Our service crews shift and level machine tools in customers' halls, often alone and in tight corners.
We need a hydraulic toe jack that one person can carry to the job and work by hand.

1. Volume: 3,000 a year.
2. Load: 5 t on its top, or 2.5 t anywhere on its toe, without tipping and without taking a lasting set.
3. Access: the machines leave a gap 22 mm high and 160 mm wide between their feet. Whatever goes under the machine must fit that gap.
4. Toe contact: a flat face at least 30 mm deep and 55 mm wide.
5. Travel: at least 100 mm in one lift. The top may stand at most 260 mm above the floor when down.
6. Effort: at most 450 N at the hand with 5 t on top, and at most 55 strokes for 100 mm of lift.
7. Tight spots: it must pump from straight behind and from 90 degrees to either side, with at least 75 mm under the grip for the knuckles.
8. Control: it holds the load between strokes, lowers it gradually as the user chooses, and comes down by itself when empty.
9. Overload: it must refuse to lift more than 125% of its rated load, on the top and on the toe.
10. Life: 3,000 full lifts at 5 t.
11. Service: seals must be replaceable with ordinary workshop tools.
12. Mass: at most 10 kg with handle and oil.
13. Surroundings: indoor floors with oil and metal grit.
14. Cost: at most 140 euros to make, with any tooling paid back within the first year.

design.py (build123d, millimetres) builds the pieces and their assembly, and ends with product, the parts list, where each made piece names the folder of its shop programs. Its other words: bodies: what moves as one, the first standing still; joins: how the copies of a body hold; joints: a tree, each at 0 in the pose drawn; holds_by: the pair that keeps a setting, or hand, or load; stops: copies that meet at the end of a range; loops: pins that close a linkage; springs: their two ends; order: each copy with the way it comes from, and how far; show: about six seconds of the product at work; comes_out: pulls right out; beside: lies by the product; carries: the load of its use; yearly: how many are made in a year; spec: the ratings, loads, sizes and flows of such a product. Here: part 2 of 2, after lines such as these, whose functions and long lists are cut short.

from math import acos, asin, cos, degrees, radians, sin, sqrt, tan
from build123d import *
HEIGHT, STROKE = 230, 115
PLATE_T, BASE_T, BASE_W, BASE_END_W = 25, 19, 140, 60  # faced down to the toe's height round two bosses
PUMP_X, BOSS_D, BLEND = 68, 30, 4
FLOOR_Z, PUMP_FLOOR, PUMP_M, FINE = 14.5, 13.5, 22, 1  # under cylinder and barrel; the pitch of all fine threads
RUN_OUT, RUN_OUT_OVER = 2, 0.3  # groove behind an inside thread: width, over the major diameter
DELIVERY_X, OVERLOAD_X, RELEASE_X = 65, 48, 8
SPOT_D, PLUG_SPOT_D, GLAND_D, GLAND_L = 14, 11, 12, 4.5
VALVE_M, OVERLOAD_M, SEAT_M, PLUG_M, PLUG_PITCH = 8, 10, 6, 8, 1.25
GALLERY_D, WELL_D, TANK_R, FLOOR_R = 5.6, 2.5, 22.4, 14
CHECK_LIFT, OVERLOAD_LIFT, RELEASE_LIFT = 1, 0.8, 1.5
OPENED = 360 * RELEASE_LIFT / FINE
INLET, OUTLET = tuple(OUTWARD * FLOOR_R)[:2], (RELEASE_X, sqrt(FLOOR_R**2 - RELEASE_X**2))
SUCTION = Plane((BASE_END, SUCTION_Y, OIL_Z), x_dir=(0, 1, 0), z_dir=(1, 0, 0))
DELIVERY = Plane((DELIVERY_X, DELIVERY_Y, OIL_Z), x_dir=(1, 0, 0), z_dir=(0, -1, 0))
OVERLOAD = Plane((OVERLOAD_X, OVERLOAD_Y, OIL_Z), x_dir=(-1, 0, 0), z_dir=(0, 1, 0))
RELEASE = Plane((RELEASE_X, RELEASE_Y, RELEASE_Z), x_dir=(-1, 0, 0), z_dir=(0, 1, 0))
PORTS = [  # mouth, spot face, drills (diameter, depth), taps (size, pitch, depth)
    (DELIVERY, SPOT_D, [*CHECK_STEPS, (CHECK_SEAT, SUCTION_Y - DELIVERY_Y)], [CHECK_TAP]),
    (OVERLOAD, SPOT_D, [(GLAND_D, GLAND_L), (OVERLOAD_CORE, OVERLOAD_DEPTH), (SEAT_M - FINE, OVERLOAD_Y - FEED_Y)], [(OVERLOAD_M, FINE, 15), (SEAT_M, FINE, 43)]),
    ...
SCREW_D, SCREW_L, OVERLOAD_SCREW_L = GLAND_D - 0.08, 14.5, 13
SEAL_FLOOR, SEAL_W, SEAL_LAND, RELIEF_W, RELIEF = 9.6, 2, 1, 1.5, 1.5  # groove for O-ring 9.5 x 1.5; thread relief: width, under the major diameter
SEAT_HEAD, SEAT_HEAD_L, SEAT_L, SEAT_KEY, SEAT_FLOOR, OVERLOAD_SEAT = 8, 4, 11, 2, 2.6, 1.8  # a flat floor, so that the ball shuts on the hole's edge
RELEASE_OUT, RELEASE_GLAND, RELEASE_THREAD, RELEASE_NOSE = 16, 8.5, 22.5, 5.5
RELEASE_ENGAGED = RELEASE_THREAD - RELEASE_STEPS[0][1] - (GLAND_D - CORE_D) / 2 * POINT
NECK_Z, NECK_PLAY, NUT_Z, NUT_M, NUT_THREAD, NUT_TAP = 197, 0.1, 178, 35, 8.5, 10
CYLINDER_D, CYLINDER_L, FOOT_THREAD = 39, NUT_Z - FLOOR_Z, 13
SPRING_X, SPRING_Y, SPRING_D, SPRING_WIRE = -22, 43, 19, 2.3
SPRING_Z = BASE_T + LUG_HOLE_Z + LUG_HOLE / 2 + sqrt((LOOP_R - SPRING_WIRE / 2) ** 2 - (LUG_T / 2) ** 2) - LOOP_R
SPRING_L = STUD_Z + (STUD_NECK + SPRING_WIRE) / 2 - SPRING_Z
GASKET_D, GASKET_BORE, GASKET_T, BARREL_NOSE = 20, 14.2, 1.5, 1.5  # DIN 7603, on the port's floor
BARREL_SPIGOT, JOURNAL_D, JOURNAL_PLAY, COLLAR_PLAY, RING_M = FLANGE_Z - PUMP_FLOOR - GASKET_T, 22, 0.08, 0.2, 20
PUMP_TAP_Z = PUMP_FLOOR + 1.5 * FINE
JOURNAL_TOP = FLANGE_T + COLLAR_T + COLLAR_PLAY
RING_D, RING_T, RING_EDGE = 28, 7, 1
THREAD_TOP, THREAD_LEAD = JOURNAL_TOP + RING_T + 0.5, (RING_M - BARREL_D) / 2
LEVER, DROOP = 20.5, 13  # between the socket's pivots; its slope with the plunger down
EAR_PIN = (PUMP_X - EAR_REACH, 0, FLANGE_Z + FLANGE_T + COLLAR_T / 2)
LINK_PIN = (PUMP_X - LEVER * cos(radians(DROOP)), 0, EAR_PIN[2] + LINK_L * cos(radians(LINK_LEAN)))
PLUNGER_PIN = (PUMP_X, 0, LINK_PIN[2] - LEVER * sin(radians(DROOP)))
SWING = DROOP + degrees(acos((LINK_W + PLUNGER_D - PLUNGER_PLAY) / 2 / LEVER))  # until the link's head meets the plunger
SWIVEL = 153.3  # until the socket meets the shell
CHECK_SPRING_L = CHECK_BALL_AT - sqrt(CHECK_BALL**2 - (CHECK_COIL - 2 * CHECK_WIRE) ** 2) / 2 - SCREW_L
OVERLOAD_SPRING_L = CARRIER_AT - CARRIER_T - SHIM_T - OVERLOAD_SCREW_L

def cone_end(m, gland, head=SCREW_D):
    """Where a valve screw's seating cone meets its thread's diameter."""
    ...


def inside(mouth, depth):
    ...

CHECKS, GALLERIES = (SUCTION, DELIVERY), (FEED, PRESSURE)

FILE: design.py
S355, ALLOY, WEAR_PLATE, FREE_CUTTING, BRONZE = "structural steel S355", "alloy steel 42CrMo4", "wear steel 450 HB", "free-cutting steel 11SMnPb30", "phosphor bronze"
ORANGE, BLACK = "#e8701c paint", "black paint"


def made(name, material, finish, *threads, **more):
    entry = {"folder": name.lower().replace(" ", "_"), "material": material, "finish": finish, **more}
    return name, entry | ({"threads": list(threads)} if threads else {})

def bought(name, what, material=None, finish=None, **more):
    return name, {"bought": what} | ({"material": material, "finish": finish} if material else {}) | more


def at(mouth, depth):
    return list(inside(mouth, depth).position)


def thread(male, d, pitch, start, end, mouth=Plane.XY):
    return {"male": male, "d": d, "pitch": pitch, "from": at(mouth, -start), "to": at(mouth, -end)}


def valve_thread(m, gland, length, head=SCREW_D):
    return thread(True, m, FINE, cone_end(m, gland, head) - RELIEF_W, -length)


def put(way, travel, *copies):
    return {"put": list(copies), "from": list(way), "travel": travel}


def valve(name, mouth, lift, seat, back, **more):
    """A ball's slide, and its stops on the seat and on what stands behind it."""
    joint = {"name": name, "type": "slide", "on": "frame", "moves": name, "at": at(mouth, 0), "axis": list(mouth.z_dir), "range": [0, lift], "holds_by": "load", **more}
    return joint, [{"joint": name, "at": 0, "between": seat}, {"joint": name, "at": lift, "between": back}]


def sprung(copy, body, mouth, depth, length):
    return {"copy": copy, "from": ["frame", at(mouth, depth)], "to": [body, at(mouth, depth + length)]}


UP, DOWN, NEAR, FAR, REAR = (0, 0, 1), (0, 0, -1), (0, -1, 0), (0, 1, 0), (1, 0, 0)
VALVES = [
    valve("suction", SUCTION, CHECK_LIFT, ["Check ball-1", "Base-1"], ["Check ball-1", "Check screw-1"]),
    valve("delivery", DELIVERY, CHECK_LIFT, ["Check ball-2", "Base-1"], ["Check ball-2", "Check screw-2"]),
    valve("overload", OVERLOAD, OVERLOAD_LIFT, ["Overload ball-1", "Overload seat-1"], ["Ball carrier-1", "Overload screw-1"]),
    valve("release ball", RELEASE, RELEASE_LIFT, ["Release ball-1", "Base-1"], ["Release ball-1", "Release screw-1"], after={"release": OPENED}),  # it follows the screw as far as that is opened
]
CLAW_WELDS = [("Head-1", "Upright-1"), ("Toe-1", "Upright-1"), *[(f"Cheek-{k}", other) for k in (1, 2) for other in ("Upright-1", "Head-1", "Toe-1", f"Spring stud-{k}")]]
BODY_WELDS = [*[(c, "Base-1") for c in ("Shell-1", "Guide rail-1", "Spring lug-1", "Spring lug-2")], ("Shoulder-1", "Shell-1"), ("Guide rail-1", "Shell-1")]
HEAD_NEWTONS, TOE_NEWTONS, BAR = 49000, 24500, 610
HANDLE_NM, SADDLE_NEWTONS = 128, 4200  # 365 N on the handle at the rated load, with friction

IN_TANK, IN_PUMP, IN_CYLINDER = [0, TANK_R, PLATE_T + 10], [DELIVERY_X, 0, PUMP_FLOOR - 1], [*INLET, FLOOR_Z - 2]

product = {
    "name": "Hydraulic toe jack, 5 t head, 2.5 t toe",
    "yearly": 3000,

    "pieces": dict([
        made("Base", "structural steel S690QL", ORANGE, thread(False, CYLINDER_D, FINE, PLATE_T, FLOOR_Z + RUN_OUT), thread(False, PUMP_M, FINE, PLATE_T, PUMP_TAP_Z, Plane((PUMP_X, 0, 0))),
             *[thread(False, d, pitch, 0, -depth, mouth) for mouth, _, _, taps in PORTS for d, pitch, depth in taps]),
        made("Cylinder", ALLOY, "steel", thread(True, CYLINDER_D, FINE, 0, FOOT_THREAD), thread(False, NUT_M, FINE, CYLINDER_L, CYLINDER_L - NUT_TAP)),  # 150 N m by a stud driver in its top thread, with thread lock
        *[made(name, steel, ORANGE) for name, steel in (("Shell", S355), ("Shoulder", S355), ("Guide rail", "structural steel S700MC"), ("Spring lug", S355))],
        made("Ram", ALLOY, "chrome"),
        made("Piston ring", "cast iron", "cast iron"),
        made("Guide ring", BRONZE, "bronze"),
        made("Top nut", BRONZE, ORANGE, thread(True, NUT_M, FINE, -RELIEF_W, -NUT_THREAD)),  # packed with grease; 30 N m, with light thread lock
        *[made(name, WEAR_PLATE, BLACK) for name in ("Head", "Upright", "Toe", "Cheek")],  # heat-treated as sold, and used as welded
        made("Spring stud", "mild steel S235", BLACK),
        made("Return spring", "spring steel wire EN 10270-1 DH", "pre-galvanised steel wire"),
        made("Pump barrel", ALLOY, ORANGE, thread(True, PUMP_M, FINE, -RELIEF_W, BARREL_NOSE - BARREL_SPIGOT), thread(True, RING_M, FINE, JOURNAL_TOP + RELIEF_W, THREAD_TOP)),  # 140 N m on its gasket
        made("Swivel collar", ALLOY, ORANGE),
        made("Retaining ring", ALLOY, ORANGE, thread(False, RING_M, FINE, RING_T, 0)),  # tight on the journal's shoulder, with thread lock
        made("Plunger", ALLOY, "steel"),
        made("Handle socket", ALLOY, ORANGE),
        made("Link", S355, ORANGE),
        *[made(name, "bolt steel 23MnB4", ORANGE, set=True) for name in ("Link rivet", "Tie rivet")],
        *[made(name, ALLOY, "blackened steel") for name in ("Plunger pin", "Link pin")],
        made("Saddle", ALLOY, ORANGE),
        made("Check screw", ALLOY, "blackened steel", valve_thread(VALVE_M, GLAND_L, SCREW_L)),  # 12 N m on its cone
        made("Overload screw", ALLOY, "blackened steel", valve_thread(OVERLOAD_M, GLAND_L, OVERLOAD_SCREW_L)),  # 12 N m on its cone
        made("Overload seat", ALLOY, "blackened steel", valve_thread(SEAT_M, SEAT_HEAD_L, SEAT_L, SEAT_HEAD)),  # 6 N m on its cone, with thread lock
        made("Release screw", ALLOY, "blackened steel", valve_thread(VALVE_M, RELEASE_GLAND, RELEASE_THREAD)),
        made("Ball carrier", FREE_CUTTING, "steel"),
        *[made(name, "spring steel", "spring steel") for name in ("Check spring", "Overload spring")],
        made("Handle", "steel C45", ORANGE),
        bought("Filler plug", "oil filler plug with a breather slit, for an 8 mm hole, nitrile", "rubber NBR", "black rubber"),
        bought("Cup seal", "jack piston cup 22 x 32 x 7, polyurethane u-cup, 700 bar", "polyurethane 93 shore a", "blue"),
        bought("Circlip", "shaft circlip DIN 471 22 x 1.2, groove 21 x 1.3", "spring steel", "blackened spring steel"),
        bought("Cylinder O-ring", "ORING 32x1.5", "polyurethane 93 shore a", "black rubber"),
        bought("Nut O-ring", "ORING 36x2", "rubber NBR", "black rubber"),
        bought("Neck O-ring", "ORING 28x1.8", "rubber NBR", "black rubber"),
        bought("Plunger O-ring", "ORING 7.5x2", "rubber NBR", "black rubber"),
        bought("Valve O-ring", "ORING 9.5x1.5", "polyurethane 93 shore a", "black rubber"),  # hard enough for 670 bar at a gap of 0.1
        bought("Backup ring", "split backup ring 7.8 x 11 x 1.2, nylon", "PA6", "white plastic", flexible=True),
        bought("Pump gasket", "flat sealing ring DIN 7603 14 x 20 x 1.5, copper, for M14", "copper, annealed", "copper"),
        bought("Claw screw", "ISO10642 M8x30", "steel", "blackened steel"),  # with thread lock
        bought("Split pin", "opened split pin ISO1234 1.6 x 14, in 7 mm pin, zinc-plated steel", "mild steel", "zinc steel", flexible=True),
        bought("Cross pin", "spring pin 4 x 18, slotted", "spring steel", "oiled spring steel"),
        bought("Check ball", "BALL 6"),
        bought("Overload ball", "BALL 4"),
        bought("Overload shim", "shim ring 4 x 8 x 0.5, steel, DIN 988", "steel strip, cold rolled", "steel"),  # chosen on a gauge from 0.1 to 1 mm: 20 bar a tenth
        bought("Release ball", "BALL 6"),
        bought("Gallery ball", "BALL 6.5"),
        bought("Gallery screw", "ISO4026 M8x8"),  # with thread lock
    ]),
    "bodies": {
        "frame": ["Base-1"],
        "claw": ["Ram-1", "Piston ring-1", "Cup seal-1", "Guide ring-1", "Circlip-1", "Head-1", "Upright-1", "Toe-1", "Cheek-1", "Cheek-2", "Spring stud-1", "Spring stud-2", "Claw screw-1"],
        "collar": ["Swivel collar-1", "Link pin-1", "Split pin-2"],
        "plunger": ["Plunger-1", "Plunger O-ring-1", "Backup ring-1"],
        "socket": ["Handle socket-1", "Link rivet-1", "Tie rivet-1", "Saddle-1", "Plunger pin-1", "Split pin-1"],
        "link": ["Link-1"],
        "suction": ["Check ball-1"],
        "delivery": ["Check ball-2"],
        "overload": ["Overload ball-1", "Ball carrier-1", "Overload shim-1"],
        "release": ["Release screw-1", "Cross pin-1", "Valve O-ring-4"],
        "release ball": ["Release ball-1"],
    },
    "joins": [
        *[[a, b, "weld"] for a, b in BODY_WELDS + CLAW_WELDS],  # MAG, none under oil pressure; shell and claw are welded right through, claw and rail with 690 MPa wire; bevels and beads aren't drawn
        ["Cross pin-1", "Release screw-1", "press"],  # drawn as it sits; free, it is 0.5 larger
        ["Circlip-1", "Ram-1", "snap"], ["Filler plug-1", "Shell-1", "snap"],
        ["Link rivet-1", "Handle socket-1", "stake"], ["Tie rivet-1", "Handle socket-1", "stake"],  # orbital riveting spreads only the tail, so the link stays free
    ],
    "joints": [
        {"name": "lift", "type": "slide", "on": "frame", "moves": "claw", "at": [0, 0, NECK_Z], "axis": UP, "range": [0, STROKE], "holds_by": "load"},  # trapped oil holds it, and each pump stroke adds 2.2 mm
        {"name": "swivel", "type": "hinge", "on": "frame", "moves": "collar", "at": [PUMP_X, 0, EAR_PIN[2]], "axis": UP, "range": [-SWIVEL, SWIVEL], "holds_by": "hand"},  # without the handle
        {"name": "plunge", "type": "slide", "on": "collar", "moves": "plunger", "at": PLUNGER_PIN, "axis": UP},
        {"name": "pump", "type": "hinge", "on": "plunger", "moves": "socket", "at": PLUNGER_PIN, "axis": NEAR, "range": [0, SWING], "holds_by": "hand"},
        {"name": "rock", "type": "hinge", "on": "collar", "moves": "link", "at": EAR_PIN, "axis": FAR},
        {"name": "release", "type": "screw", "on": "frame", "moves": "release", "at": at(RELEASE, 0), "axis": FAR, "pitch": FINE, "range": [0, 360 * RELEASE_ENGAGED / FINE], "comes_out": True},  # three turns at most in use
        *[joint for joint, _ in VALVES],
    ],
    "loops": [{"between": ["link", "socket"], "at": LINK_PIN, "axis": FAR}],
    "stops": [
        {"joint": "lift", "at": 0, "between": ["Ram-1", "Base-1"]},
        {"joint": "lift", "at": STROKE, "between": ["Piston ring-1", "Top nut-1"]},
        {"joint": "pump", "at": 0, "between": ["Plunger-1", "Base-1"]},
        {"joint": "pump", "at": SWING, "between": ["Link-1", "Plunger-1"]},
        {"joint": "release", "at": 0, "between": ["Release screw-1", "Release ball-1"]},
        *[{"joint": "swivel", "at": s * SWIVEL, "between": ["Handle socket-1", "Shell-1"]} for s in (-1, 1)],
        *[stop for _, stops in VALVES for stop in stops],
    ],
    "springs": [
        *[{"copy": f"Return spring-{k}", "from": ["frame", [SPRING_X, s * SPRING_Y, SPRING_Z]], "to": ["claw", [SPRING_X, s * SPRING_Y, SPRING_Z + SPRING_L]]} for k, s in ((1, -1), (2, 1))],
        sprung("Check spring-1", "suction", SUCTION, SCREW_L, CHECK_SPRING_L),
        sprung("Check spring-2", "delivery", DELIVERY, SCREW_L, CHECK_SPRING_L),
        sprung("Overload spring-1", "overload", OVERLOAD, OVERLOAD_SCREW_L, OVERLOAD_SPRING_L),
    ],
    "order": [
        {"put": ["Base-1"]},
        {"group": "reservoir", "steps": [{"put": ["Shell-1"]}, put(UP, 20, "Shoulder-1")]},
        put(UP, 30, "@reservoir"),
        put((-1, 0, 0), 30, "Guide rail-1"),
        put(UP, 30, "Spring lug-1", "Spring lug-2"),
        # Here the neck is bored in line with the base's thread, the tank is washed out through it, the seats are coined with a ball, and it is painted
        *[step for k, way in ((1, REAR), (2, NEAR)) for step in (
            put(way, 40, f"Check ball-{k}"),
            put(way, 40, f"Check spring-{k}"),
            {"group": f"check screw {k}", "steps": [{"put": [f"Check screw-{k}"]}, put(way, 15, f"Valve O-ring-{k}")]},
            put(way, 40, f"@check screw {k}"))],
        *[put(FAR, 50, copy) for copy in ("Overload seat-1", "Overload ball-1", "Ball carrier-1", "Overload shim-1", "Overload spring-1")],
        {"group": "overload screw", "steps": [{"put": ["Overload screw-1"]}, put(FAR, 15, "Valve O-ring-3")]},
        put(FAR, 30, "@overload screw"),
        put(FAR, 50, "Release ball-1"),
        {"group": "release screw", "steps": [{"put": ["Release screw-1"]}, put(NEAR, 35, "Valve O-ring-4"), put(UP, 25, "Cross pin-1")]},
        put(FAR, 45, "@release screw"),
        *[put(mouth.z_dir, 25, f"{part}-{k}") for k, mouth in enumerate(GALLERIES, 1) for part in ("Gallery ball", "Gallery screw")],
        {"group": "cylinder", "steps": [{"put": ["Cylinder-1"]}, put(DOWN, 10, "Cylinder O-ring-1")]},
        put(UP, 190, "@cylinder"),
        {"group": "ram", "steps": [{"put": ["Ram-1"]}, *[put(DOWN, 45, copy) for copy in ("Piston ring-1", "Cup seal-1", "Guide ring-1", "Circlip-1")]]},
        put(UP, 190, "@ram"),
        {"group": "top nut", "steps": [{"put": ["Top nut-1"]}, put(DOWN, 30, "Nut O-ring-1"), put(UP, 15, "Neck O-ring-1")]},
        put(UP, 65, "@top nut"),
        *[put(UP, 45, copy) for copy in ("Pump gasket-1", "Pump barrel-1", "Swivel collar-1", "Retaining ring-1")],
        {"group": "plunger", "steps": [{"put": ["Plunger-1"]}, put(DOWN, 15, "Backup ring-1"), put(DOWN, 15, "Plunger O-ring-1")]},
        put(UP, 70, "@plunger"),
        {"group": "lever", "steps": [{"put": ["Handle socket-1"]}, put(DOWN, 30, "Link-1", "Saddle-1"), put(NEAR, 30, "Link rivet-1", "Tie rivet-1")]},
        put(UP, 40, "@lever"),
        put(NEAR, 35, "Plunger pin-1", "Link pin-1"),
        put((sin(radians(DROOP)), 0, cos(radians(DROOP))), 15, "Split pin-1"),
        put((-1, 0, 0), 12, "Split pin-2"),
        put(REAR, 15, "Filler plug-1"),  # after oil is filled to the hole and bled; the oil is no piece
        {"group": "claw", "steps": [{"put": ["Upright-1"]}, put(UP, 20, "Head-1"), put(NEAR, 20, "Cheek-1"), put(FAR, 20, "Cheek-2"), put((-1, 0, 0), 20, "Toe-1"), put(NEAR, 15, "Spring stud-1"), put(FAR, 15, "Spring stud-2")]},
        put(UP, 220, "@claw"),
        put(UP, 40, "Claw screw-1"),
        put(NEAR, 30, "Return spring-1"),
        put(FAR, 30, "Return spring-2"),
        put(UP, 30, "Handle-1"),
    ],
    "show": [
        *[step for k in (1, 2, 3, 4) for step in (
            {"move": {"pump": SWING - 5, "suction": CHECK_LIFT, "delivery": 0}, "seconds": 0.45},
            {"move": {"pump": 0, "suction": 0, "delivery": CHECK_LIFT, "lift": k * STROKE / 4}, "seconds": 0.55})],
        {"move": {"delivery": 0, "release": OPENED, "release ball": RELEASE_LIFT, "swivel": -60}, "seconds": 0.6},
        {"move": {"lift": 0}, "seconds": 1.2},
        {"move": {"release": 0, "release ball": 0, "swivel": 0}, "seconds": 0.6},
    ],
    "beside": ["Handle-1"],  # in use it sits in the socket or on the release screw
    "carries": [{"on": ["Toe-1"], "newtons": TOE_NEWTONS}, {"on": ["Head-1"], "newtons": HEAD_NEWTONS}],
    "spec": {
        "loads": [{"in": "Cylinder-1", "bar": BAR}, {"in": "Pump barrel-1", "bar": BAR}, {"joint": "pump", "newton_metres": HANDLE_NM}, {"on": "Saddle-1", "newtons": SADDLE_NEWTONS, "way": DOWN}],
        "flows": [
            {"of": "oil", "bar": 1, "in": IN_TANK, "out": IN_PUMP, "open": {"suction": CHECK_LIFT}, "shut": {"suction": 0}, "bore": 1},
            {"of": "oil", "bar": BAR, "in": IN_PUMP, "out": IN_CYLINDER, "open": {"delivery": CHECK_LIFT}, "shut": {"delivery": 0}, "bore": 1},
            {"of": "oil", "bar": BAR, "in": IN_CYLINDER, "out": IN_TANK, "open": {"release": OPENED, "release ball": RELEASE_LIFT}, "shut": {"release": 0, "release ball": 0}, "bore": 1},
            {"of": "oil", "bar": 1.1 * BAR, "in": IN_PUMP, "out": IN_TANK, "open": {"overload": OVERLOAD_LIFT}, "shut": {"overload": 0}, "bore": 1},
        ],
    },
}
